We build floor-care appliances that a large appliance group sells under its own names, and it reopens our price every year.
It now wants an entry-level robot vacuum that also wipes the floor, with a charging dock, for flats with hard floors and short rugs.

1. Volume: 100,000 a year. Cost aim: EUR 45 ex works, with dock and power supply. Motors, cells and switches must each have two possible sources.
2. Body at most 340 mm across (bristles not counted) and 85 mm high, to pass under furniture.
3. Robot at most 3.0 kg, dry.
4. Runs 1.35 h on a charge at 27 W. The battery is 14.4 V nominal, to suit our test benches. It recharges by itself within 8 h.
5. Drives at 0.25 m/s or more and crosses 8 mm door strips. It must not drive down a stair, and everything stops when it is lifted.
6. Sweeps a strip at least 290 mm wide, holds 0.4 L of dust, and wipes damp for 60 minutes on one filling.
7. Turns away from furniture at a touch of 5 N anywhere along its front. The front withstands 30 N, 60 mm above the floor.
8. The owner empties it and clears hair from it without tools.
9. Uses our stock supply: 230 V to 19 V, 0.6 A, barrel plug 5.5 x 2.1 mm. It must also charge without the dock. The dock stands against a wall with the plug in.
10. Meets EN 60335-1 and EN 60335-2-2. Housing next to the cells must not feed a flame.
11. The maker is a plastics moulder with hand assembly. It can't mould two materials in one tool, and its final line is short, so drive units must arrive there built and tested.

---

**What sets the loads**

I size for the limit, not for the mass I hope for: 3.0 kg plus water and dust is about 3.2 kg, or 31 N. If the two driven wheels carry it all, each takes 15.7 N. The other load cases are the 8 mm strip, the 30 N push on the front and a jammed brush.

**A round body that turns on the spot**

A square-fronted body reaches further into corners, but at 305 mm wide its front corners would swing on a radius of 216 mm, and it would trap itself between chair legs. I take a round body with the wheels on its cross axis, 210 mm apart, so that it turns inside its own circle. It is 305 mm across the bumper and 77 mm high.

For finding its way, a scanning turret would give a map, but it stands some 20 mm above the lid: 95 mm against 85. It also brings its own motor and bearing into a EUR 45 machine. I use six infrared eyes, a sprung bumper and simple driving patterns.

The caster and battery go in front, the roller just behind the wheel axis, and the bin at the rear, where it pulls out like a drawer. The mop tank hangs under the bin. Two side brushes with 78 mm radius, 85 mm off centre, sweep 2 x (85 + 78) = 326 mm, which is wider than the body.

**Getting over the strip**

A 65 mm wheel meets an 8 mm edge 21.4 mm ahead of its axle. Climbing from rest needs 15.7 N x 21.4 mm = 0.34 N m. A 370-size brushed motor, held to 0.014 N m by its driver, gives 0.014 x 58.3 x 0.73 = 0.6 N m through three spur stages (12:52, 12:44, 12:44). Two stages would each need 7.6:1. With 12 teeth of module 0.8 the last wheel would be 74 mm across, larger than the tyre. At 88 rpm the robot does 0.30 m/s.

Fixed wheels would hang in the air when the belly rests on a strip. So each gear case is also an arm, hinged 55 mm ahead of the axle, that lets the wheel drop 21 mm. A long spring presses it down with about 5 N (0.18 N/mm x 43 mm x 38/55). The robot's weight doesn't go through that spring: a pillar of the shell stands on a pad on the case. A wheel that drops fully presses a switch, and all drives stop.

On the axle, the outer bush has the most to bear. At peak torque the last gear pushes with 36 N beyond it, which makes 36 x 16.7/11.8 = 51 N, and the wheel adds about 10 N. On a sintered bush 5 mm in bore and 4 mm long, 61 N is 3 MPa at only 88 rpm, so plain bushes do. The side brushes turn at only 150 rpm, and their acetal shafts run directly in nylon cases. A jammed brush puts 0.18 N m, or 12 N at the teeth, on its last gear; their strength isn't worked out yet.

**Dust up, water down**

The roller, 133 mm long, throws dirt up a ramp whose cheeks narrow it to the bin's 90 x 12 mm inlet. A thin flap shuts the inlet when the fan stops. Air leaves through foam and a pleated filter, along a flat duct, into the fan's eye. The fan is the one place where I pay for a brushless motor, since it runs at 15,000 rpm for the whole cleaning time. Its scroll is glass-filled nylon, because the motor's heat goes into it.

The bin has 144 cm² of plan and 41 mm of inside height: 0.59 L, less 0.13 L for filter tray and pockets, leaves about 0.46 L.

A pump would meter the water well, but it adds a drive and wiring. I use a closed tank with two wicks, 0.5 ml/min each, so water leaves only as the cloth draws it. The tank holds about 80 ml.

**The front edge**

The bumper slides 4 mm on four posts and yaws slightly, so two switches also tell which side was hit. Fully in, its springs push back with 2 x 0.12 N/mm x 12 mm = 2.9 N, and the switches add 0.4 N.

The dark infrared band interrupts the bumper just where the 30 N must pass. Two gussets bridge it. At their foot each sees 30 x 27/2 = 405 N mm on 2.1 x 10.4²/6 = 38 mm³, or 11 MPa, even if the glued band carries nothing. Straight over one gusset it is 21 MPa; PC-ABS yields at about 50.

**Energy**

The fan takes 12 W, the roller 7, the wheels 4.8, the side brushes 2.4 and the electronics 0.7: 26.9 W. Four 18650 cells in series hold 14.4 x 2.6 = 37.4 Wh, or 1.39 h at 27 W. The charger gives 0.51 A, so 5.1 h plus the final taper. The stock supply plugs into the dock or into the robot's own socket. On the dock an angled plug lies in a recess, so the back can touch the wall.

**Making it at 100,000 a year**

Nearly everything plastic is injection moulded with 0.6° of draft. Chassis floor, bumper and bin are 3 mm thick, gear cases and duct 1.6 mm. Chassis and battery door are flame-retardant PC-ABS. As two materials can't share a tool, the dark windows are separate polycarbonate pieces, and the rubber tyres are stretched over keyed hubs. The brush shaft's tool has slides for its two barbs. Axles are cold-headed, motor pinions hobbed from brass, charging pads stamped, seals die-cut.

One first gear serves both wheel drives and the roller drive. One side brush unit fits left and right. Both save tools.

Wheel modules, brush units, roller drive and fan are built, closed and run on side benches. On the final line they go into the chassis from above, where the fan also gets its duct. Sensor boards and main board follow. The leads run over the units and through clips past the wheels, with slack at the arms. They are laid in the clips before the wheel covers go on, which shut the front clips. Then come bin and shell, button and top plate, bumper, battery and door, and last the roller and side brushes from below.

**Against the list**

- Cost: not costed. Infrared sensing, brushed drives, wicks, the shared gear and the common brush unit serve it. The costing must precede release.
- Two sources: not shown. Motors, cells and switches are common sizes, but two makers of each must still be named. The fan motor with built-in driver is still to be confirmed.
- Size: met, 305 mm and 77 mm.
- Mass: 2.6 kg estimated, to be weighed.
- Running time: to be tested. The 1.39 h holds for new cells only, and there is hardly any reserve for ageing; that takes cells of more than 2.6 Ah.
- Battery voltage: met, 14.4 V.
- Recharge in 8 h: to be tested. 5.1 h plus taper leaves room.
- Speed: met, 0.30 m/s.
- 8 mm strip: to be tested. The torque is there, but climbing from rest needs a grip of 0.87. The roller guard and the brush hubs lie at just 8 mm, with nothing to spare, so a strip may catch there: both must be raised, and the tyre needs a compound with that grip. Ribs under the guard would hang 2 to 3 mm lower still, so it has none: the scraper is glued to the foot of the ramp, between 8 and 10.6 mm, and only its rubber hangs below 8 mm. That leaves 7.6 mm of soft lip, and the roller's pick-up has to be tested with it. The tank's nose hangs to 2.5 mm and has to ride up on its 25° ramp.
- Stairs: missed in reverse, to be tested forwards. The front sensor sees the edge 33 mm before the caster reaches it, 0.11 s at full speed. Nothing looks down behind, so the controller must limit each reverse to 100 mm; the robot is clear of the dock's ramp after 58 mm. A cliff sensor must be added behind each driven wheel; its place beside the bin has to be worked out, since the exhaust grille and the wall eye lie there on the left and the power board on the right, and it adds to the cost. It will see the edge only when most of the mop is already past it, so the robot has to be tested there for tipping back, with bin and tank full.
- Stop when lifted: met, by the wheel-drop switches. At full drop the spring still gives 0.18 x 28 x 34/75 = 2.3 N there, and a switch needs 0.2 N.
- Swept width: met, 326 mm.
- Dust: met by volume, about 0.46 L. How well it fills through the low inlet is to be tested.
- Damp wiping: 80 minutes by the wicks' rating, to be tested. They have no shut-off, so the cloth stays wet while the robot stands. This stays open: a shut-off or a tray under the parked mop has to be designed.
- 5 N touch: 3.3 N head-on without friction. The flanks are to be tested.
- 30 N push: gussets sound for a push between them, to be worked out for one further out; posts and slots to be tested.
- No tools: met. Bin, filters, roller, caster roller and side brushes come out by hand. A screw in each side brush would need a driver, so its hub snaps over two barbed fingers of the shaft. Each takes 11 N to bend in by 0.25 mm, and on the 30° barbs 2 x 11 x 0.89 = 20 N pull the hub off. Its hold has to be tested on rugs.
- Power supply, charging without the dock: met, with 0.51 A x 16.8 V = 8.6 W of the supply's 11.4 W, through the robot's own socket. Dock against the wall: open until you confirm that the stock lead has an angled plug; a straight one needs a deeper recess.
- Safety standards: to be tested. The flame-retardant housing serves them: next to the cells, chassis and door are of class V0, to be proven at the door's 2 mm.
- Maker's limits: met. The mouldings are of one material each, and wheel modules, brush units, roller drive and fan arrive closed and tested. The long screws of the brush units and the fan go on into the chassis and can't close them on the bench, so each of their lids has two small screws of its own.

Suction is my weak point. A 48 mm impeller at 15,000 rpm has a tip speed of 37.7 m/s and an ideal ceiling of 1.2 x 37.7² = 1.7 kPa; the real figure will be lower. On rugs the roller must do most of the work.

**Stair edges**

The model that follows doesn't have the rear cliff sensors yet. They hold up its release, since a robot that backs down a stair can hurt someone.

design.py (build123d, millimetres) builds the pieces and their assembly, and ends with product, the parts list, where each made piece names the folder of its shop programs. Its other words: bodies: what moves as one, the first standing still; joins: how the copies of a body hold; joints: a tree, each at 0 in the pose drawn; after: joints that move first; stops: copies that meet at the end of a range; couples: gears, screws, belts and cables; followers: pushed along until they touch; rolls: how it runs on the floor; springs: their two ends; cables: drawn only; order: each copy with the way it comes from, and how far; show: about six seconds of the product at work; along: threaded on before the wire is fixed; bends: pressed aside as the other moves; limbs: a latch, tab or flap that bends as part of its piece; yearly: how many are made in a year; spec: the ratings, loads, sizes and flows of such a product; turn: leaves its place by turning; drives: what moves each axis. Part 1 of 4:

FILE: design.py
"""Robot vacuum mop, 300 mm, on its charging dock. It drives toward -x; its left side is -y."""
import functools
import math

from build123d import *


# ---- Moulding and fastening
SKIN, WALL, THIN = 3, 2, 1.6  # floor, deck, bumper and bin; other housings; gear cases and ducts
DRAFT = 0.6
LEAN = math.tan(math.radians(DRAFT))
BOSS, PILOT, CLEAR = 5.8, 2.2, 3.2  # for ST2.9 screws
SMALL_BOSS, SMALL_PILOT, SMALL_CLEAR = 4.4, 1.65, 2.5  # for ST2.2 screws
PCB = 1.6
LEFT, RIGHT = -1, 1
SIDES = LEFT, RIGHT

# ---- Shell, top plate and button
BODY_R, SKIRT_Z, CREASE_Z, TOP_Z = 150, 20, 64, 75
PLATE_R, PLATE_T, PLATE_BEVEL = 130, 3, 4
DECK_Z = TOP_Z - PLATE_T
CEILING_Z = DECK_Z - SKIN
RIM_CROWN = 143, 71.6  # radius and height of the rim's shoulder
FRONT_R, FRONT_Z, FRONT_X = 142, (52, 62), -68  # the shell behind the bumper, its foot before and behind FRONT_X
SKIRT_X, SKIRT_T = 9, 2.5
BIN_ANGLE, BAY_TOP = 50.5, 63.6
WINDOW_ANGLE, WINDOW_SPAN, WINDOW_TOP, WINDOW_FOOT = 64, 20, 49.5, 19
WINDOW_BACK, WINDOW_RIM = BODY_R - SKIRT_T - 0.6, WINDOW_TOP + 2.5  # its flange
BUTTON_AT, BEZEL_D, BUTTON_D = (-60, 0), 26, 21
BEZEL_FLANGE, BUTTON_RIM = (29, 1), 1.1  # the bezel stands on the deck, and the top plate traps its flange
STEM_D, BUTTON_TRAVEL, BUTTON_PLAY, BUTTON_FLANGE = 4, 0.25, 0.35, (0.5, 1.6)  # it rides on its switch, with play both ways
SHELL_SCREWS = [(x, s * y) for x, y in ((-102, 48), (-32, 58), (70, 103)) for s in SIDES]
SHELL_JOINT_Z = 50
LABEL_ANGLE, LABEL_SPAN, LABEL_R = -76.5, 16, (135.5, 145)

# ---- Bumper
BUMPER_R, BUMPER_Z, BUMPER_TOP, BUMPER_ROUND, LIP_R = 152.5, 21.8, 77, 7, 139
BUMPER_X, LIP_T = 4, 2.2
BUMPER_TRAVEL, BUMPER_YAW, BUMPER_SWAY = 4, 0.81, 2  # it turns about its front guides, so that one switch tells the side
BAND_Z, BAND_X, BAND_ROUND = (26, 49), -18, 8
STRIP_R = 146
GUIDES = [(x, s * y) for x, y in ((-138, 32), (-22, 141)) for s in SIDES]
GUIDE_TOP, GUIDE_FOOT = 33, 10  # the side guides ride on the flange with a foot behind them
PUSHER = -134, 60.5  # face and place of the ribs that press the switches, 0.3 off their levers
BUMPER_SPRING_X, BUMPER_SPRING_Z = (-134.5, -116.5), 28.5
SPRING_POCKET = 6.2, 3  # width and depth of the seat in each front guide; it is open below, and drops over its spring
BUMP_SWITCH, BUMP_TURN = (-129.5, 44.8), 68.5  # a knock on a flank turns the near lever by 8 degrees and the far one by 3

# ---- Chassis
FLOOR_Z, FLANGE_Z = 10, 22
FLOOR_TOP, FLANGE_TOP, RIB_TOP = FLOOR_Z + SKIN, FLANGE_Z + WALL, 20
TUB_R, FLANGE_R, REAR_R, REAR_X = 133, 148.7, 146.4, 10
BAY_X, BAY_Y, RAIL_Y, BAY_WALL_TOP, BAY_SIDE_TOP, RAIL_RAMP = 52, 96.5, 90, 66, 58, (97, 106)
RIM_WALLS, GUSSET_Y = (47.5, 80.5), 58  # walls behind the skirt; a gusset on the roller well
BULKHEAD_X, BULKHEAD_TOP, MEMBER_TOP, BRACE_TOP = -65, 52, 30, 38
EXHAUST_Y = -63  # walls lead the air from here, behind the left wheel, to a grille in the slope under the skirt
GRILLE_R, GRILLE_ANGLES = ((132.3, 136.8), (138.4, 142.8)), ((-50.5, -58), (-60.6, -67.4), (-70, -73))
INLET_Y, INLET_Z, OUTLET_Y, OUTLET_Z = 45, (23, 35), 38, (55, 60)
BATTERY_X, BATTERY_Y, BATTERY_TOP, PACK = (-86.5, -47.5), 41, 50.5, (37.5, 70, 37.5)  # four 18650 cells in their sleeve, with the protection board
PACK_END, PACK_PAD, PLUG_HOLE = 29.5, (18, 56, 1.5), (28, 13)  # the pad is squeezed to 1; the plug goes in before the pack, on a lead of 80
DOOR_Y, DOOR_T, DOOR_SINK = 55, 2, 2.5
DOOR_SCREWS = [(sum(BATTERY_X) / 2, s * 49) for s in SIDES]
PAD_AT, PAD_W, PAD_T, PAD_TAB, PAD_RELIEF = (-112, 33), 18, 0.4, 4, (2.8, 7.6)  # they lie flush in the floor
SENSOR_R, SENSOR_W, SENSOR_Z = 138.5, 22, (34, 50)
CLIFF_ANGLES, SENSOR_ANGLES = (124, 180, 236), (124, 150, 180, 210, 236, -WINDOW_ANGLE)
CLIFF_R, CLIFF_BOARD, CLIFF_EYE, CLIFF_SCREW, CLIFF_Z = 138, (11, 18), (7.2, 9, 3.5), -5.5, 27
HOOD_WALL, CLIFF_LENS = 1, (5, 2.8, 1)  # black hoods keep each lamp's light from its receiver
EYE_HOOD, EYE_AT, RECEIVER_AT, EYE_PEGS, EYE_PEG_D = (17.6, 15, 6), (5.5, 38), (-1, 45.5), ((-7.3, 43.5), (7.3, 43.5)), 1.5
POWER_R, POWER_W, POWER_Z = 135, 40, (23, 48)
PANEL_POCKET = -17, 17, 25.8, 45.5  # the rocker lies in it, inside the skirt's round
ROCKER_AT, JACK_AT = (-8, 35), (8, 33)  # across the power board, and height
BOARD_X, BOARD_Y, BOARD_Z = (-126, -50), 56, 58
BUZZER_AT, HORN_D, HORN_TOP = (-96, -27), 6, BOARD_Z - 4.1  # a tube leads its sound out through the floor
BOARD_SCREWS = [(x, s * y) for x, y in ((-112, 14), (-72, 22)) for s in SIDES]

# ---- Caster
CASTER_X, CASTER_TRAIL, CASTER_D, CASTER_W = -111, 6, 22, 14
FORK_D, FORK_Z, CASTER_ROOF, CASTER_BEARING_TOP, CASTER_STEM = 36, (10.5, 26), 31, 40, 4
CASTER_PIN, PIN_BARB = (3, 28), 0.5  # roller and pin snap into the cheeks from below, and pull out to be cleaned
SKID_Z = 3  # the cheeks slope down to it, and lift the caster over a 10 mm sill
STEM_Z, STEM_GROOVE = (FORK_Z[1] - WALL, CASTER_BEARING_TOP + 2.4), (CASTER_BEARING_TOP + 0.1, 3.2, 0.65)  # groove for a clip to DIN 6799

# ---- Gears: module, teeth and profile shift
PINION, FIRST_WHEEL, FIRST_PINION = (0.5, 12, 0.3), (0.5, 52, -0.3), (0.6, 12, 0.3)
SECOND_WHEEL, SECOND_PINION, AXLE_WHEEL = (0.6, 44, -0.3), (0.8, 12, 0.3), (0.8, 44, -0.3)
IDLER, ROLLER_WHEEL = (0.6, 40, -0.3), (0.6, 22, 0.3)
BRUSH_PINION, BRUSH_WHEEL = (0.5, 10, 0.4), (0.5, 58, -0.4)
BACKLASH = 0.09  # of the module, off each gear's teeth
PIN_D, PIN_PLAY, PIN_SEAT, PIN_FLOOR, PINION_W, KNURL = 2, 0.12, 2.04, 0.8, 4, 0.02
LAYER_A, LAYER_B, LAYER_C = (2.2, 5.2), (5.7, 9.4), (10.2, 15.2)  # heights of the stages in a case

# ---- Wheel modules; places are (x, z)
WHEEL_D, WHEEL_W, TRACK, RIM_D, TREADS = 65, 16, 210, 50, 24
ARM_Y, ARM_DEPTH, ARM_SWING = 114.5, 15.6, 22
AXLE_AT, PIVOT_AT, WHEEL_MOTOR_AT, SECOND_GEAR_ANGLE = (0, WHEEL_D / 2), (-55, 26), (-46, 46), 192
PIVOT_D, PIVOT_SEAT, PIVOT_SLEEVE, PIVOT_EARS = 4, 4.06, (-18, 8), ((90.8, 96.2), (122.8, 126.8))
PIVOT_Y, PIVOT_L, PIVOT_KEEPER = 92, 35, (PIVOT_AT[0], 128.3)  # the pin, and the screw that stands behind its end
AXLE_D, AXLE_SLEEVE, BUSH, BUSH_PROUD = (4.5, 5, 6), (-6, 9.8), (5, 9, 4), 1.2
ARM_SCREWS = (-13, 51), (-41.6, 27.3), (20, 44), (-56, 48)
SPRING_EYE, SPRING_POST, SPRING_Y = (-52, 64), 50, 117.5
STOP_PEG, STOP_PEG_D, DROP_SWITCH_Y = (12, 60), 4.4, 138.7  # it stops a wheel that hangs, and presses the switch
ARM_PAD, PILLAR_Y = (-8, 3, 56), (122.5, 129.5)  # the robot's weight goes from a pillar of the shell into this pad on the case
MUDGUARD = 33.6, 35.3, 166.5, 38.5  # radii, middle and half angle
WHEEL_OPENING = -50, 35, 95.5, 134.2
COVER_X, COVER_Y, COVER_Z, COVER_SCREWS = -26, 113.5, 24, ((-20, 90), (40.5, 104))
COVER_LIP_Z, COVER_END = 59.2, (23.6, 133.5)  # its front lip laps over the mudguard; its back runs on under the spring, past the gear case
LANE_Y, LANE_Z, CLIPS, CLIP_TOP = 89.5, 31, (-3, 36), 38  # the leads' way past the wheels

# ---- Motors: can diameter and length, boss diameter and height, shaft diameter and length, screw thread and spacing
WHEEL_MOTOR = 24.4, 30.8, 6.4, 1.5, 2, 7, 3, 17  # size 370
BRUSH_MOTOR = 32, 19.5, 6.2, 1.5, 2, 8, 2, 17  # size 500
ROLLER_MOTOR = 27.7, 37.8, 10, 2, 2.3, 8, 2.5, 16  # size 385
FAN_MOTOR = 24.4, 18, 7, 1.5, 2, 9.5, 2.5, 16  # brushless 2418

# ---- Side brushes
BRUSH_AT, BRUSH_TURN, TUFTS = (-90, 85), 187, (0, 120, 240)
BRUSH_DROOP, BRISTLE_BEND, TUFT_L = 22, 15.4, 74
BRUSH_WELL_R, BRUSH_CASE_R, BRUSH_LID_Z = 22, 17.2, 36.2
BRUSH_EARS = (19.5, -16), (-19.5, -16), (0, -37.5)  # from the shaft
BRUSH_LID_SCREWS = (17.3, -8.5), (-17.3, -8.5)  # they close the unit on its bench
BRUSH_SHAFT, SQUARE, BRUSH_HUB_Z, BRUSH_ARM, TUFT_ROOT, TUFT_D, GLUE_ROOM = 7.2, 5, (8, 17.4), 12, (6, 14.8), 3.2, 0.5
HUB_CONE = 4, 12  # the hub lies in its well, and its underside slopes up from this radius at this angle to ride over a sill
FINGER, FINGER_BARB, FINGER_SLIT, HUB_POCKET = 1.9, 0.35, 1.6, (6.4, 2.2)  # the shaft's two fingers snap through the hub into its pocket; 20 N pull it off

# ---- Roller; places are (x, z)
ROLLER_AT, ROLLER_D, CORE_D, CORE_Y, CORE_BORE = (24, 19), 38, 18, 66.5, 6
ROLLER_TURN, BRISTLE_OVER = 45, 0.6  # its bristles reach so far into the floor
WELL_R, WELL_Y, POCKET_Y, POCKET_W = 20.5, (-76.5, 70.5), -90.5, 10
DRIVE_Y, DRIVE_DEPTH, ROLLER_MOTOR_AT, ROLLER_GEAR_ANGLE = 72.9, 10.6, (2, 53), -4
DRIVE_SCREWS, DRIVE_FEET, DRIVE_FOOT_Z = ((-8, 50), (8.5, 34), (35, 52)), (-18, 46), 24
GUARD_Z, GUARD_X, GUARD_Y, MOUTH_X = 8, (-9.5, 54.5), (-93, 72), (6, 43)
SCRAPER_TOP = 10.6  # it is glued to the ramp's foot, so that only rubber hangs below the guard
LATCH_X, LATCH_Z, LATCH_Y, LATCH_W = (-6.6, BAY_X - 0.25), (FLOOR_TOP + 0.05, INLET_Z[0] + 0.05), (39, 63), 10
FUNNEL_X, FUNNEL_TOP = (44, BAY_X - 2.2), 36  # two cheeks on the ramp narrow the roller's width to the inlet's
LATCH_RAMP = 0, 0.7  # the front hooks go in first; the rear ones let go at a pull of 12 N

# ---- Fan
FAN_AT, FAN_Z, FAN_LID_Z, DUCT_TOP, DUCT_R, DUCT_Y = (-13, -8), 42, 53.4, 65, 17, 41
IMPELLER_D, EYE_D, BLADES, SCROLL_R = 48, 24, 11, (26, 29, 34.5, 41)
THROAT, DIFFUSER = 19, 32  # widths of the outlet at the tongue and at its end
DUCT_END, DUCT_SEAL_T = BAY_X - 1.2, 2  # the seal is squeezed to 1.4
FAN_SCREWS, DUCT_SCREWS = ((-38, 18.5), (-37, -32)), ((42, 44), (42, -44))
FAN_LID_SCREWS = (-20, 28), (1.2, -33)  # they close the fan on its bench

# ---- Bin and mop tank
BIN_X, BIN_Y, BIN_R, BIN_Z = 56, 96, 149.8, (17, 63)
BIN_LID_Z = BIN_Z[1] - WALL
LEDGE_Z, REBATE, SEAL_T, SEAL_W = BIN_LID_Z - 1, 1.3, 1.5, 3.2  # the lid's seal is squeezed to 1 on the ledge and on the tray's rim
STRAP_X, STRAP_Y, STRAP_END, LUG_Z = (78, 92), (94.35, 95.85), 43.5, 49  # the lid's two straps hook over lugs, and lift off with 2 N each
GRIP = 134, 145.3, 28, 8  # a groove for the fingers under the bin: front, radius behind, half width and depth
CATCH_W, CATCH_Z, CATCH_R, CATCH_TRAVEL, THUMB_R = 36, (47, 62), 151.5, 3, 152.4
CATCH_X, CATCH_Y, CATCH_PLAY, HOOK_X = (136.9, 146.2), 9, 0.25, 144  # the hook's lead-in rises at 30 degrees
TRAY_X, TRAY_Y, TRAY_Z, TRAY_WALL, FOAM_T, FILTER = (BIN_X + SKIN, 107), 48, 40, 1.4, 3, (44, 92, 10)
FILTER_Z = TRAY_Z + TRAY_WALL + 0.7 * FOAM_T  # its frame stands on a seal that is as thick as the foam filter
FLAP_T = 0.3  # a film that 30 Pa lift to 70 degrees
TANK_X, TANK_Y, TANK_R, TANK_Z = (56.5, 133), 88, 139, (5.2, BIN_Z[0])
NOSE, NOSE_SLOPE = (75, 2.5), 25  # the tank's front rides over a sill, and shields the cloth's edge
TANK_HOOK_Y, TANK_HOOK_T, TANK_HOOK_X = (66, 82), 2.5, 62.7  # two hooks hang the tank in the bin's front, and magnets hold its back
MAGNETS, MAGNET_D, MAGNET_T, FILL_AT, FILL_D = ((108, -64), (108, 64)), 10, 2, (112, 0), 10
WICKS, WICK, VALVE_AT, VALVE = ((102, -40), (102, 40)), (5, 6), (80, 0), (4, 6, 6.5)  # water leaves only as the cloth draws it through the wicks
CLOTH_T, CLOTH_Y, CLOTH_R = 3.5, 82, 132  # tapes and wicks press it on the floor by 0.3
TAPE, TAPES = (16, 78, 1), ((86, -40), (86, 40), (116, 0))  # two hold its leading edge

# ---- Dock and adapter
DOCK_TURN, DOCK_H, DOCK_BASE_H, DOCK_CAP_Z, DOCK_SEAM_R = -3.5, 85, 6, 77, 185
DOCK_FOOT, DOCK_HEAD = (154, 200, 22.5), (155.5, 192, 22)  # inner and outer radius, half angle
DOCK_RAMP_X, DOCK_RAMP_Y, DOCK_SLOT = -95, 50, (-136, 24)
DOCK_RIM_Z, FOOT, DOCK_FEET = 0.6, (10, 3), [(x, s * y) for x, y in ((-182, 60), (-118, 45.5)) for s in SIDES]
DOCK_SCREWS, DOCK_JOINT_Z = ((-168, -46), (-168, 46)), 74
DOCK_BOARD_X, DOCK_BOARD_W, DOCK_BOARD_Z, DOCK_JACK_Z = -173, 44, (7, 42), 14
DOCK_RECESS, DOCK_RECESS_Z = (-186.2, 40), 22  # it takes the angled plug, so that the dock's back stands against a wall
BEACON_Z, BEACON_PITCH, BAFFLE_X, BAFFLE_TOP, SEPTUM_Y, SLIT = 37, 12, -159.8, 46, 5.2, (1.4, 33)
PLUG_ELBOW = 7, 20
CONTACT_X, CONTACT_W, CONTACT_T, CONTACT_SLOPE, CONTACT_BEND = -156, 8, 0.5, 30, 1.5
CONTACT_FREE = 10  # its hump is bent so much steeper than it sits: 1.7 mm and 0.6 N
ADAPTER, ADAPTER_AT, ADAPTER_TURN = (44, 72, 31), (-98, 236), 25
COIL_AT, COIL_R = (-53, 187), (74, 71, 68, 66, 54, 42)  # the turns of its lead

# ---- Springs (wire, outside diameter, active coils, free length), switches and sockets
ARM_SPRING, BUMPER_SPRING, CATCH_SPRING = (0.7, 6.5, 60, 52), (0.35, 5.5, 8, 26), (0.45, 5.5, 17, 41)
SWITCH_L, SWITCH_T, SWITCH_PITCH, SWITCH_HOLE = 12.8, 5.8, 6.5, 2.06
LEVER_HINGE, LEVER_L, LEVER_LIFT, LEVER_SWING = (-5.4, 5.3), 20, 12.5, 11.5
ENCODER_SOCKET, CLIFF_SOCKET, POWER_SOCKET, DOCK_SOCKET = (-12.5, 0), (-3, 4.5), (-6, 44.5), (17, 25)
UNDER_SOCKETS = {"battery": (-67, 34), "pads": (-96, 0)}
FRONT_SOCKETS = {"left bump": -28, "front cliff": -11, "front eye": 0, "right bump": 28}
REAR_SOCKETS = {"left wheel": -45, "fan": -30.5, "left drop": -20, "wall eye": -10.5, "roller": 11, "right drop": 20, "power": 31, "right wheel": 45}
SIDE_SOCKETS = {LEFT: {"inner eye": -115, "brush": -88, "outer eye": -77, "cliff": -66}, RIGHT: {"inner eye": -115, "brush": -88, "cliff": -77, "outer eye": -66}}
TACT_H, ROCKER_H, JACK_H, TAG_HOLE, ENCODER_HOLE = 5, 12, 11, 1.9, 6.8


def polar(radius, angle, about=(0, 0)):
    return about[0] + radius * math.cos(math.radians(angle)), about[1] + radius * math.sin(math.radians(angle))


def heading(a, b):
    return math.degrees(math.atan2(b[1] - a[1], b[0] - a[0]))


def swung(point, about, angle):
    return polar(math.dist(point, about), heading(about, point) + angle, about)


def centres(one, other):
    return one[0] * (one[1] + other[1]) / 2


def between(a, to_a, b, to_b):
    """The place at the given distances from a and b, left of the way from a to b."""
    span = math.dist(a, b)
    return polar(to_a, heading(a, b) + math.degrees(math.acos((to_a**2 + span**2 - to_b**2) / (2 * to_a * span))), a)


def meshed(gear, at, turn, mate, mate_at):
    """The angle at which a mate's teeth stand in the gaps of a gear."""
    line = heading(at, mate_at)
    return line + 180 + 180 / mate[1] - (turn - line) * gear[1] / mate[1]


def tip_r(gear):
    return gear[0] * (gear[1] / 2 + 1 + gear[2])


def both(place):
    return [(place[0], s * place[1]) for s in SIDES]


SECOND_GEAR_AT = polar(centres(AXLE_WHEEL, SECOND_PINION), SECOND_GEAR_ANGLE, AXLE_AT)
FIRST_GEAR_AT = between(WHEEL_MOTOR_AT, centres(PINION, FIRST_WHEEL), SECOND_GEAR_AT, centres(FIRST_PINION, SECOND_WHEEL))
WHEEL_MOTOR_TURN = heading(WHEEL_MOTOR_AT, FIRST_GEAR_AT) + 90
ROLLER_GEAR_AT = polar(centres(PINION, FIRST_WHEEL), ROLLER_GEAR_ANGLE, ROLLER_MOTOR_AT)
IDLER_AT = between(ROLLER_GEAR_AT, centres(FIRST_PINION, IDLER), ROLLER_AT, centres(IDLER, ROLLER_WHEEL))
BRUSH_GEAR_AT = 0, -centres(BRUSH_PINION, BRUSH_WHEEL)
PEG_DOWN = swung(STOP_PEG, PIVOT_AT, -ARM_SWING)
DROP_STOP_Z = PEG_DOWN[1] - STOP_PEG_D / 2
DROP_SWITCH = PEG_DOWN[0] - 4.4, DROP_STOP_Z - 6  # x and z of its mounting holes
BRUSH_SCREWS = [(BRUSH_AT[0] + x, s * (BRUSH_AT[1] + y)) for s in SIDES for x, y in BRUSH_EARS]
CLIFF_SCREWS = [swung((CLIFF_R, CLIFF_SCREW), (0, 0), a) for a in CLIFF_ANGLES]
SWITCH_PEGS, SWITCH_SCREWS = (both(polar(s * SWITCH_PITCH / 2, BUMP_TURN, BUMP_SWITCH)) for s in SIDES)
CUT, KEEP = Mode.SUBTRACT, Mode.INTERSECT


# ---- Sketches and features that many pieces use
def rect(x0, x1, y0, y1, radius=0):
    with BuildSketch() as sketch:
        with Locations(((x0 + x1) / 2, (y0 + y1) / 2)):
            Rectangle(abs(x1 - x0), abs(y1 - y0))
        if radius:
            fillet(sketch.vertices(), radius)
    return sketch.sketch


def disc(at, d):
    with BuildSketch() as sketch:
        with Locations(at):
            Circle(d / 2)
    return sketch.sketch


def outline(start, *steps):
    """A closed outline: a step of two numbers is a line, one of four an arc through its first point to its second."""
    here, edges = start, []
    for step in (*steps, start):
        if len(step) == 4:
            edges.append(Edge.make_three_point_arc(here, step[:2], step[2:]))
        elif math.dist(here, step) > 1e-6:
            edges.append(Edge.make_line(here, step))
        here = step[-2:]
    with BuildSketch() as sketch:
        add(Face(Wire(edges)))
    return sketch.sketch


def merged(*sketches, less=(), within=None):
    with BuildSketch() as sketch:
        for one in sketches:
            add(one)
        for one in less:
            add(one, mode=CUT)
        if within is not None:
            add(within, mode=KEEP)
    return sketch.sketch


def hull(*circles):
    """The outline round circles (centre, radius) that are listed counter-clockwise."""
    pairs = zip(circles, circles[1:] + circles[:1])
    ways = [heading(a, b) - math.degrees(math.acos((ra - rb) / math.dist(a, b))) for (a, ra), (b, rb) in pairs]
    steps = []
    for k, (at, r) in enumerate(circles):
        steps += [polar(r, ways[k - 1], at), (*polar(r, ways[k - 1] + (ways[k] - ways[k - 1]) % 360 / 2, at), *polar(r, ways[k], at))]
    return outline(*steps)


def sector(r0, r1, middle, half, radius=0):
    a, b = middle - half, middle + half
    with BuildSketch() as sketch:
        add(outline(polar(r1, a), (*polar(r1, middle), *polar(r1, b)), polar(r0, b), (*polar(r0, middle), *polar(r0, a))))
        if radius:
            fillet(sketch.vertices(), radius)
    return sketch.sketch


def teeth(gear):
    """Involute spur teeth of 20 degrees, with one tooth on +x."""
    module, count, shift = gear
    pressure = math.radians(20)
    base, root, tip = module * count / 2 * math.cos(pressure), module * (count / 2 - 1.25 + shift), tip_r(gear)
    at_base = (math.pi / 2 + 2 * shift * math.tan(pressure) - BACKLASH) / count + math.tan(pressure) - pressure

    def flank(r, side, turn):
        roll = math.acos(min(base / r, 1))
        return polar(r, turn + side * math.degrees(at_base - math.tan(roll) + roll))

    low, steps = max(base, root), []
    for turn in (360 * k / count for k in range(count)):
        steps += [flank(root, -1, turn), flank(low, -1, turn), (*flank((low + tip) / 2, -1, turn), *flank(tip, -1, turn))]
        steps += [flank(tip, 1, turn), (*flank((low + tip) / 2, 1, turn), *flank(low, 1, turn)), flank(root, 1, turn)]
    return outline(*steps)


def drawn(sketches, z0, z1, mode=Mode.ADD, draft=DRAFT, plane=Plane.XY):
    """Extrudes sketches from z0 to z1; they narrow on the way by the draft."""
    way = plane.z_dir * math.copysign(1, z1 - z0)
    faces = [plane.offset(z0) * face for sketch in (sketches if isinstance(sketches, list) else [sketches]) for face in sketch.faces()]
    solids = [extrude(face, abs(z1 - z0), way, mode=Mode.PRIVATE).solid() for face in faces]
    if draft:
        root = Plane(plane.offset(z0).origin, z_dir=way)
        solids = [solid.draft([face for face in solid.faces() if abs(face.normal_at().dot(way)) < 0.5], root, draft) for solid in solids]
    add(solids, mode=mode)


def plain(sketches, z0, z1, mode=Mode.ADD, plane=Plane.XY):
    return drawn(sketches, z0, z1, mode, 0, plane)


def posts(places, z0, z1, d, mode=Mode.ADD):
    """Drafted round posts or cores that rise from z0 and are d across at z1."""
    radii = d / 2 + abs(z1 - z0) * LEAN, d / 2
    with Locations(*[(*place, (z0 + z1) / 2) for place in places]):
        Cone(*(radii if z1 > z0 else radii[::-1]), abs(z1 - z0), mode=mode)


def rounds(places, z0, z1, d, mode=Mode.ADD):
    with Locations(*[(*place, (z0 + z1) / 2) for place in places]):
        Cylinder(d / 2, abs(z1 - z0), mode=mode)


def holes(places, z0, z1, d):
    rounds(places, z0, z1, d, CUT)


def cored(places, mouth, end, d):
    """Drafted holes that are d across at half their depth."""
    posts(places, mouth, end, d - abs(end - mouth) * LEAN, CUT)


def turned(*profile, mode=Mode.ADD):
    """Revolves an outline of (radius, height) about z."""
    return revolve((Plane.XZ * outline(*profile)).faces(), Axis.Z, mode=mode)


def at_angle(sketch, angle):
    return sketch.rotate(Axis.Z, angle)


CENTRE = [(0, 0)]
ACROSS = Plane.XZ  # sketches in (x, z), extruded toward -y
ALONG = Plane.YZ  # sketches in (y, z), extruded toward +x


# ---- Shell
def shell_plan(front_r, rear_x):
    return merged(disc((0, 0), 2 * front_r), rect(rear_x, 200, -200, 200))


@functools.cache
def shell_skin():
    with BuildPart() as skin:
        turned((0, SKIRT_Z), (BODY_R, SKIRT_Z), (BODY_R - (CREASE_Z - SKIRT_Z) * LEAN, CREASE_Z), (*RIM_CROWN, PLATE_R + 0.3, TOP_Z - 0.8), (PLATE_R + 0.2, DECK_Z), (0, DECK_Z))
        drawn(shell_plan(FRONT_R + 0.5, SKIRT_X), SKIRT_Z - 1, TOP_Z + 1, KEEP)
    return skin.part


def exhaust_walls(t, back, end):
    x, y = CLIPS[0], EXHAUST_Y
    return merged(rect(x - t / 2, back, y - t / 2, y + t / 2), rect(x - t / 2, x + t / 2, -end, y))


def make_shell():
    inner = BODY_R - SKIRT_T
    with BuildPart() as room:
        turned((0, SKIRT_Z - 1), (inner, SKIRT_Z - 1), (inner - 0.5, CREASE_Z - 0.5), (RIM_CROWN[0] - 1.5, RIM_CROWN[1] - 2.2, PLATE_R + 3, TOP_Z - 3.7), (PLATE_R + 2.8, CEILING_Z), (0, CEILING_Z))
        drawn(shell_plan(FRONT_R - 1.4, SKIRT_X - 4), SKIRT_Z - 2, TOP_Z + 1, KEEP)
    with BuildPart() as keeper:  # for the bin's catch, braced to the skirt
        drawn(merged(rect(HOOK_X + 0.2, HOOK_X + 1.8, -9, 9), *[rect(HOOK_X + 1, BODY_R - 1.5, y - 0.7, y + 0.7) for y in (-3, 3)]), CEILING_Z, BAY_TOP)
        turned((0, BAY_TOP), (BODY_R - 1.5, BAY_TOP), (RIM_CROWN[0], RIM_CROWN[1] - 1.2), (0, RIM_CROWN[1] - 1.2), mode=KEEP)
    with BuildPart() as shell:
        add(shell_skin())
        add(room.part, mode=CUT)
        for x, foot in zip((-200, FRONT_X), FRONT_Z):
            drawn(merged(disc((0, 0), 2 * FRONT_R + 4), within=rect(x, SKIRT_X + 3, -200, 200)), SKIRT_Z - 1, foot, CUT)
        drawn(sector(140, 160, 0, BIN_ANGLE), SKIRT_Z - 1, BAY_TOP, CUT)
        drawn([sector(140, 160, s * WINDOW_ANGLE, WINDOW_SPAN / 2) for s in SIDES], SKIRT_Z - 1, WINDOW_TOP, CUT)
        posts(SHELL_SCREWS, CEILING_Z + 0.5, SHELL_JOINT_Z, BOSS)
        cored(SHELL_SCREWS, SHELL_JOINT_Z, SHELL_JOINT_Z + 9, PILOT)
        posts(SHELL_SCREWS, DECK_Z, SHELL_JOINT_Z + 10.5, 3, CUT)
        # Ribs that stiffen the deck, close the exhaust's way, hold the sensor boards and the bin down and stop the wheel arms
        ribs = [rect(x - 0.9, x + 0.9, -y, y) for x, y in ((-90, 100), (-24, 88), (44, 108))]
        ribs += [rect(a, b, s * y - 0.9, s * y + 0.9) for a, b, y in ((-126, 44, 24), (-112, -24, 66)) for s in SIDES]
        drawn(merged(*ribs, exhaust_walls(1.8, BIN_X + 3, LANE_Y + 3.5)), CEILING_Z + 0.5, CEILING_Z - 2.6)
        drawn([at_angle(rect(SENSOR_R - 4, FRONT_R - 1, -9.6, -7.8), a) for a in SENSOR_ANGLES], CEILING_Z + 2.4, SENSOR_Z[1] + 0.1)
        roof = [rect(BIN_X + 2, end, s * y - 0.9, s * y + 0.9) for y, end in ((10, 129), (28, 126), (46, 120), (66, 110), (88, 90)) for s in SIDES]
        roof += [rect(x - 0.9, x + 0.9, -y, y) for x, y in ((BIN_X + 2.9, 88), (74, 88), (89, 88), (104, 66), (119, 46))]
        drawn(merged(*roof), CEILING_Z + 0.5, BAY_TOP)
        drawn([rect(BAY_X + 2, 82, s * BAY_Y, s * (BAY_Y + WALL)) for s in SIDES], CEILING_Z + 0.5, BAY_SIDE_TOP + 0.3)
        add(keeper.part)
        (front, back, top), (inner, outer) = ARM_PAD, PILLAR_Y
        pillars = [merged(rect(front, back, s * inner, s * outer), less=[rect(front + WALL, back - WALL, 0, s * (outer - WALL))]) for s in SIDES]
        drawn(pillars, CEILING_Z + 0.5, top - (inner - ARM_Y) * LEAN)
        posts([BUTTON_AT], CEILING_Z + 0.5, CEILING_Z - 3, STEM_D + 3)
        holes([BUTTON_AT], CEILING_Z - 3, DECK_Z, STEM_D + 0.25)
    return shell.part


def make_top_plate():
    with BuildPart() as plate:
        turned((0, 0), (PLATE_R, 0), (PLATE_R - 0.1, PLATE_T - 0.8), (PLATE_R - PLATE_BEVEL, PLATE_T), (0, PLATE_T))
        holes([BUTTON_AT], 0, PLATE_T, BEZEL_D + 0.2)
        holes([BUTTON_AT], 0, BEZEL_FLANGE[1] + 0.05, BEZEL_FLANGE[0] + 0.6)
    return plate.part


def make_bezel():
    r, bore, roof = BEZEL_D / 2, BUTTON_D / 2 + 0.15, BUTTON_FLANGE[1] + BUTTON_PLAY
    room, flange, t = bore + BUTTON_RIM + 0.1, BEZEL_FLANGE[0] / 2, BEZEL_FLANGE[1]
    with BuildPart() as bezel:
        turned((room, 0), (flange, 0), (flange, t), (r, t), (r, PLATE_T), (r - 0.5, PLATE_T + 0.4), (bore, PLATE_T + 0.4), (bore, roof), (room, roof))
    return bezel.part


def make_button():
    r, foot, (low, high) = BUTTON_D / 2, BOARD_Z + PCB + TACT_H - DECK_Z, BUTTON_FLANGE
    with BuildPart() as button:
        turned((0, foot), (STEM_D / 2 - 0.1, foot), (STEM_D / 2, low), (r + BUTTON_RIM, low), (r + BUTTON_RIM, high), (r, high), (r - 0.05, PLATE_T + 0.1), (r / 2, PLATE_T + 0.4, 1, PLATE_T + 0.5), (0, PLATE_T + 0.5))
    return button.part


def make_label():
    with BuildPart() as label:
        add(shell_skin().moved(Pos(0, 0, 0.15)))
        plain(sector(*LABEL_R, LABEL_ANGLE, LABEL_SPAN / 2, 1), CREASE_Z, TOP_Z + 1, KEEP)
        add(shell_skin(), mode=CUT)
    return label.part


def make_side_window():
    """It lies on +x; the skirt covers its flange."""
    half = BODY_R * math.sin(math.radians(WINDOW_SPAN / 2)) - 0.8
    face, back = BODY_R - 0.5, WINDOW_BACK
    with BuildPart() as window:
        plain(merged(disc((0, 0), 2 * face), less=[disc((0, 0), 2 * back - 0.2)], within=rect(0, 200, -half, half)), WINDOW_FOOT, WINDOW_TOP - 0.2)
        plain(merged(disc((0, 0), 2 * back), less=[disc((0, 0), 2 * back - 2.4)], within=rect(0, 200, -half - 3, half + 3)), FLANGE_TOP, WINDOW_RIM)
    return window.part


def panel_pocket(grow):
    left, right, low, high = PANEL_POCKET
    return rect(left - grow, right + grow, low - grow, high + grow, 2 + grow)


def make_switch_panel():
    floor = POWER_R + JACK_H
    with BuildPart() as panel:
        add(make_side_window())
        drawn(panel_pocket(THIN), WINDOW_BACK, floor - THIN, plane=ALONG)
        drawn(panel_pocket(0), BODY_R, floor, CUT, plane=ALONG)
        plain(rect(ROCKER_AT[0] - 5.5, ROCKER_AT[0] + 5.5, ROCKER_AT[1] - 7.8, ROCKER_AT[1] + 7.8, 0.5), POWER_R, BODY_R + 1, CUT, ALONG)
        plain(rect(JACK_AT[0] - 5.3, JACK_AT[0] + 5.3, JACK_AT[1] - 5.3, JACK_AT[1] + 5.3, 0.5), POWER_R, BODY_R + 1, CUT, ALONG)
    return panel.part


# ---- Bumper
def bumper_body(inset, foot):
    """The round body inside the bumper's outer face."""
    r, edge = BUMPER_R - 0.5 - BUMPER_ROUND, BUMPER_ROUND - inset
    z = BUMPER_TOP - min(inset, LIP_T) - edge
    with BuildPart() as body:
        turned((0, foot), (r + edge + (z - foot) * LEAN, foot), (r + edge, z), (*polar(edge, 45, (r, z)), r, z + edge), (0, z + edge))
    return body.part


def band(gap):
    """The dark band seen from the side."""
    (low, high), x, r = (BAND_Z[0] + gap, BAND_Z[1] - gap), BAND_X - gap, BAND_ROUND
    return outline((-200, low), (x, low), (x - 0.2, high - r), (*polar(r, 45, (x - 0.2 - r, high - r)), x - 0.2 - r, high), (-200, high))


def make_bumper():
    shoulder = FLANGE_TOP + 0.2
    with BuildPart() as gussets:  # they lead a knock past the band to the front guides
        x = GUIDES[0][0]
        plain(outline((-BUMPER_R, GUIDE_TOP - 1), (x + 2.5, GUIDE_TOP - 1), (x - 1.5, BAND_Z[1] + 1.5), (x - 6, BAND_Z[1] + 2), (x - 6, BUMPER_TOP), (-BUMPER_R, BUMPER_TOP)), -50, 50, plane=ACROSS)
        drawn([rect(y - 1.2, y + 1.2, 0, BUMPER_TOP + 1) for _, y in GUIDES[:2]], -BUMPER_R, x + 3, KEEP, plane=ALONG)
    with BuildPart() as ribs:  # mullions behind the band and the switch pushers
        drawn([at_angle(rect(BUMPER_R - 4.7, BUMPER_R + 1, -1.2, 1.2), s * a) for a in (100, 135, 172) for s in SIDES], BUMPER_TOP, shoulder)
        drawn([rect(PUSHER[0] - 6, PUSHER[0] + 0.5, y - 1.5, y + 1.5) for _, y in both(PUSHER)], BUMPER_TOP, shoulder)
        drawn([hull(((x, y), BOSS / 2), (polar(BUMPER_R, heading((0, 0), (x, y))), 1)) for x, y in GUIDES], GUIDE_TOP, shoulder)
        drawn([rect(x, BUMPER_SPRING_X[0], y - 2.8, y + 2.8) for x, y in GUIDES[:2]], GUIDE_TOP, shoulder)
        seat, half, deep = BUMPER_SPRING_X[0] - 0.1, SPRING_POCKET[0] / 2, SPRING_POCKET[1]
        drawn([rect(seat - THIN, seat + deep, y - half - THIN, y + half + THIN) for _, y in GUIDES[:2]], GUIDE_TOP, shoulder)
        drawn([rect(seat, seat + deep + 1, y - half, y + half) for _, y in GUIDES[:2]], shoulder, BUMPER_SPRING_Z + half, CUT)
        drawn([rect(x, x + GUIDE_FOOT, y - 1, y + 1) for x, y in GUIDES[2:]], GUIDE_TOP, shoulder)
        add(gussets.part)
        add(bumper_body(SKIN, SKIRT_Z), mode=KEEP)
    with BuildPart() as bumper:
        add(bumper_body(0, BUMPER_Z))
        add(bumper_body(SKIN, SKIRT_Z), mode=CUT)
        turned((0, BUMPER_TOP - 3), (LIP_R, BUMPER_TOP - 3), (LIP_R + 0.1, BUMPER_TOP - 1.4), (LIP_R + 0.6, BUMPER_TOP - 0.4, LIP_R + 2, BUMPER_TOP), (LIP_R + 2, BUMPER_TOP + 1), (0, BUMPER_TOP + 1), mode=CUT)
        plain(outline((-200, SKIRT_Z), (BUMPER_X + 0.5, SKIRT_Z), (BUMPER_X, 70), (BUMPER_X - 6, 75.5, BUMPER_X - 18, BUMPER_TOP + 0.5), (-200, BUMPER_TOP + 0.5)), -200, 200, KEEP, ACROSS)
        plain(band(0), -200, 200, CUT, ACROSS)
        add(ribs.part)
        rounds(GUIDES, BUMPER_Z, shoulder + 1, SMALL_BOSS)
        cored(GUIDES, BUMPER_Z, GUIDE_TOP - 1.8, SMALL_PILOT)
    return bumper.part


def make_bumper_window():
    with BuildPart() as window:
        add(bumper_body(0, BUMPER_Z))
        add(bumper_body(SKIN, SKIRT_Z), mode=CUT)
        plain(band(0.1), -200, 200, KEEP, ACROSS)
    return window.part


def make_bumper_strip():
    with BuildSketch() as plan:
        Circle(BUMPER_R)
        Circle(STRIP_R, mode=CUT)
        lugs = GUIDES + [(x + GUIDE_FOOT - 4, y) for x, y in GUIDES[2:]]
        for lug in lugs:
            add(hull((lug, 4), (polar(STRIP_R + 1.5, heading((0, 0), lug)), 4.6)))
        add(rect(-200, BUMPER_X + 0.5, -200, 200), mode=KEEP)
    with BuildPart() as strip:
        plain(plan.sketch, SKIRT_Z, BUMPER_Z)
        holes(GUIDES, SKIRT_Z, BUMPER_Z, SMALL_CLEAR)
    return strip.part


# ---- Dock
def dock_body(inset):
    (r0, r1, half), (s0, s1, head_half) = DOCK_FOOT, DOCK_HEAD
    less = math.degrees(inset / r0)
    with BuildPart() as body:
        loft([Pos(0, 0, DOCK_BASE_H - inset) * sector(r0 + inset, r1 - inset, 180, half - less, 6 - inset), Pos(0, 0, DOCK_H - inset) * sector(s0 + inset, s1 - inset, 180, head_half - less, 6 - inset)], ruled=True)
        fillet(body.edges().group_by(Axis.Z)[-1], 3 - inset)
    return body.part


def dock_recess(grow):
    x, half = DOCK_RECESS
    return rect(x - 30, x + grow, -half - grow, half + grow, 3 + grow)


def plug_room():
    """The recess in the base, which is open from below, and the notch to the socket."""
    with BuildPart() as room:
        drawn(merged(dock_recess(0), within=disc((0, 0), 2 * (DOCK_FOOT[1] - WALL))), 0, DOCK_RECESS_Z)
        drawn(rect(DOCK_RECESS[0] - 1, DOCK_RECESS[0] + WALL + 0.1, -5.6, 5.6), 0, DOCK_JACK_Z + 5.4)
    return room.part


def make_dock_hood():
    with BuildPart() as hood:
        add(dock_body(0))
        add(dock_body(WALL), mode=CUT)
        posts(CENTRE, 0, DOCK_CAP_Z, 2 * DOCK_SEAM_R, CUT)
        drawn(dock_recess(0), 0, DOCK_RECESS_Z, CUT)
        posts(DOCK_SCREWS, DOCK_H - 1.5, DOCK_JOINT_Z, BOSS)
        cored(DOCK_SCREWS, DOCK_JOINT_Z, DOCK_H - WALL, PILOT)
    return hood.part


def make_dock_window():
    with BuildPart() as window:
        add(dock_body(0))
        add(dock_body(WALL), mode=CUT)
        posts(CENTRE, 0, DOCK_CAP_Z - 0.05, 2 * DOCK_SEAM_R - 0.1, KEEP)
    return window.part


def dock_plan(inset):
    r0, r1, half = DOCK_FOOT
    r, (front, side) = r1 + 3 - inset, polar(r1 + 3 - inset, 180 - half - 0.6 + math.degrees(inset / r1))
    x, y, slot_x, slot_y = DOCK_RAMP_X - inset, DOCK_RAMP_Y - inset, DOCK_SLOT[0] - inset, DOCK_SLOT[1] + inset
    with BuildSketch() as plan:
        add(outline((front, side), (-r, 0, front, -side), (x, -y), (x, -slot_y), (slot_x, -slot_y), (slot_x, slot_y), (x, slot_y), (x, y)))
        fillet(plan.vertices(), 6 - inset)
    return plan.sketch


def card_guides(x, width):
    """Two channels that take the edges of an upright board whose face lies at x: their outlines, and the slot."""
    return [rect(x - PCB - 1.5, x + 1.5, s * (width / 2 - 1.2), s * (width / 2 + 1.8)) for s in SIDES], rect(x - PCB - 0.15, x + 0.15, -width / 2 - 0.2, width / 2 + 0.2)


def make_dock_base():
    under = DOCK_BASE_H - WALL
    contacts = both((CONTACT_X, PAD_AT[1]))
    guides, slot = card_guides(DOCK_BOARD_X + PCB, DOCK_BOARD_W)
    with BuildPart() as niche:
        drawn(dock_recess(WALL), DOCK_BASE_H - 0.5, DOCK_RECESS_Z + WALL)
        add(dock_body(WALL + 0.2), mode=KEEP)
    with BuildPart() as baffle:  # each outer lamp lights only its own side, and the middle one a narrow lane through the slit
        septa = [rect(DOCK_BOARD_X + PCB + 0.2, BAFFLE_X + 1, s * SEPTUM_Y - 1, s * SEPTUM_Y + 1) for s in SIDES]
        drawn(merged(rect(BAFFLE_X, BAFFLE_X + WALL, -BEACON_PITCH - 0.3, BEACON_PITCH + 0.3), *septa), DOCK_BASE_H - 0.5, BAFFLE_TOP)
        drawn(rect(BAFFLE_X - 1, BAFFLE_X + WALL + 1, -SLIT[0] / 2, SLIT[0] / 2), BAFFLE_TOP, SLIT[1], CUT)
    with BuildPart() as base:
        drawn(dock_plan(0), DOCK_RIM_Z, DOCK_BASE_H, draft=5)
        drawn(dock_plan(WALL), DOCK_RIM_Z, under, CUT, 5)
        posts(DOCK_FEET, under + 0.5, FOOT[1], FOOT[0] + 0.6)
        add([niche.part, baffle.part])
        add(plug_room(), mode=CUT)
        drawn(guides, DOCK_BASE_H - 0.5, DOCK_BOARD_Z[0] + 14)
        drawn(slot, DOCK_BOARD_Z[0] + 14, DOCK_BOARD_Z[0], CUT, 0.5)
        posts(DOCK_SCREWS, DOCK_BASE_H - 0.5, DOCK_JOINT_Z, 9.4)
        posts(DOCK_SCREWS, under - 1, DOCK_JOINT_Z - WALL, 6.2, CUT)
        holes(DOCK_SCREWS, under, DOCK_JOINT_Z, CLEAR)
        posts(contacts, DOCK_BASE_H - 0.5, 13, SMALL_BOSS)
        cored(contacts, under, 11.5, SMALL_PILOT)
        plain([rect(x - 6, x - 2, y * 0.65, y * 0.87, 1.5) for x, y in contacts], under, DOCK_BASE_H, CUT)  # for the contacts' wires
        plain([rect(PAD_AT[0] - 13.5, PAD_AT[0] + 13.5, y - CONTACT_W / 2 - 0.8, y + CONTACT_W / 2 + 0.8, 1) for _, y in contacts], under - 1, DOCK_BASE_H, CUT)
    return base.part


# ---- Chassis
@functools.cache
def chassis_skin():
    """The tub: round under the bumper's flange, sloping out to the skirt behind it."""
    with BuildPart() as rear:
        turned((0, FLOOR_Z), (TUB_R + 2, FLOOR_Z), (REAR_R, FLANGE_Z - 0.5), (REAR_R, FLANGE_Z), (0, FLANGE_Z))
        drawn(rect(REAR_X, 200, -200, 200), FLANGE_Z, FLOOR_Z - 1, KEEP)
    with BuildPart() as skin:
        turned((0, FLOOR_Z), (TUB_R - 2, FLOOR_Z), (TUB_R - 0.3, FLOOR_Z + 1.7), (TUB_R, FLANGE_Z), (0, FLANGE_Z))
        add(rear.part)
    return skin.part


def well_section(grow):
    """The roller well and its throat in (x, z)."""
    (x, z), r = ROLLER_AT, WELL_R + grow
    foot, back = FLOOR_Z + (0.5 if grow else -1), BAY_X + grow / 2
    return outline((x - r - 0.3, foot), (x - r, z + 1), (*polar(r, 135, (x, z)), x, z + r), (back - 0.4, z + r), (back, foot))


def well(grow, mode):
    (x, z), foot = ROLLER_AT, FLOOR_Z + (0.5 if grow else -1)
    with BuildPart() as shape:
        plain(well_section(grow), -100, 100, plane=ACROSS)
        drawn(rect(-20, 80, WELL_Y[0] - grow - 0.3, WELL_Y[1] + grow + 0.3), foot, 50, KEEP)
        drawn(rect(x - POCKET_W / 2 - 0.3 - grow, x + POCKET_W / 2 + 0.3 + grow, POCKET_Y - grow, 0), foot, z + POCKET_W / 2 + 0.1 + grow)
    add(shape.part, mode=mode)


def towers():
    """Places and tops of the tall bosses, which are cored from below."""
    return [(FAN_SCREWS, FAN_Z), (both((SPRING_POST, SPRING_Y)), SPRING_EYE[1] - 1)]


@functools.cache
def chassis_hollows():
    """All that is open from below."""
    (x0, x1), (x, z), below = BATTERY_X, ROLLER_AT, FLOOR_Z - 1
    with BuildPart() as hollows:
        well(0, Mode.ADD)
        drawn(rect(x - 4.5, x + 4.5, 0, DRIVE_Y + 1), below, z + 4.5)  # notch for the roller's square
        drawn(rect(x0 - 0.4, x1 + 0.4, -BATTERY_Y - 0.4, BATTERY_Y + 0.4, 2), below, BATTERY_TOP)
        ribs = [rect(x, x + 3, y - 0.9, y + 0.9) for x in (x0 - 2.6, x1 - 0.4) for y in (-24, 16)] + [rect(x, x + 7, PACK_END + 0.4, PACK_END + 2.2) for x in (x0 - 2, x1 - 5)]
        drawn(ribs, BATTERY_TOP, FLOOR_Z + 6, CUT, 0.5)
        drawn(rect(x0 - 1.7, x1 + 1.7, -DOOR_Y - 0.2, DOOR_Y + 0.2, 4), below, FLOOR_Z + DOOR_T)
        posts(DOOR_SCREWS, below, FLOOR_Z + DOOR_SINK + DOOR_T, 9.9)
        posts([(CASTER_X, 0)], below, CASTER_ROOF, FORK_D + 2)
        posts(both(BRUSH_AT), below, FLANGE_Z, 2 * BRUSH_WELL_R)
        with Locations(*[(*at, FLOOR_Z + 0.5) for at in both(BRUSH_AT)]):
            Cone(BRUSH_WELL_R + 2.5, BRUSH_WELL_R - 0.5, 3)
        plain([rect(u - PAD_W / 2 - 0.15, u + PAD_W / 2 + 0.15, v - PAD_W / 2 - 0.4, v + PAD_W / 2 + 0.4, 2) for u, v in both(PAD_AT)], below, FLOOR_Z + PAD_T)
        posts(SHELL_SCREWS, below, SHELL_JOINT_Z - WALL, 6.2)
        posts([BUZZER_AT], below, HORN_TOP, HORN_D)
        posts(both(PIVOT_KEEPER), FLANGE_Z - 4, FLANGE_TOP, SMALL_PILOT)
        posts(BOARD_SCREWS[:2], CASTER_ROOF - 1, BOARD_Z - 9, 2.4)
        for places, top in towers():
            posts(places, below, top - 12, 3.6)
    return hollows.part


def flange_plan():
    """What the bumper leaves free, wherever it stands."""
    plan = rect(-200, SKIRT_X - 2, -200, 200)
    for centre in ((BUMPER_TRAVEL, 0), *both((BUMPER_TRAVEL / 2, BUMPER_SWAY))):
        plan = merged(plan, within=disc(centre, 2 * FLANGE_R))
    return plan


def port(half, heights):
    return rect(-half, half, *heights, 2)


def bay_openings():
    """The two ports to the bin, and the windows for the guard's rear hooks."""
    windows = [rect(y - LATCH_W / 2 - 0.4, y + LATCH_W / 2 + 0.4, INLET_Z[0], INLET_Z[0] + 4) for y in (-LATCH_Y[1], LATCH_Y[1])]
    return [port(INLET_Y, INLET_Z), port(OUTLET_Y, OUTLET_Z), *windows]
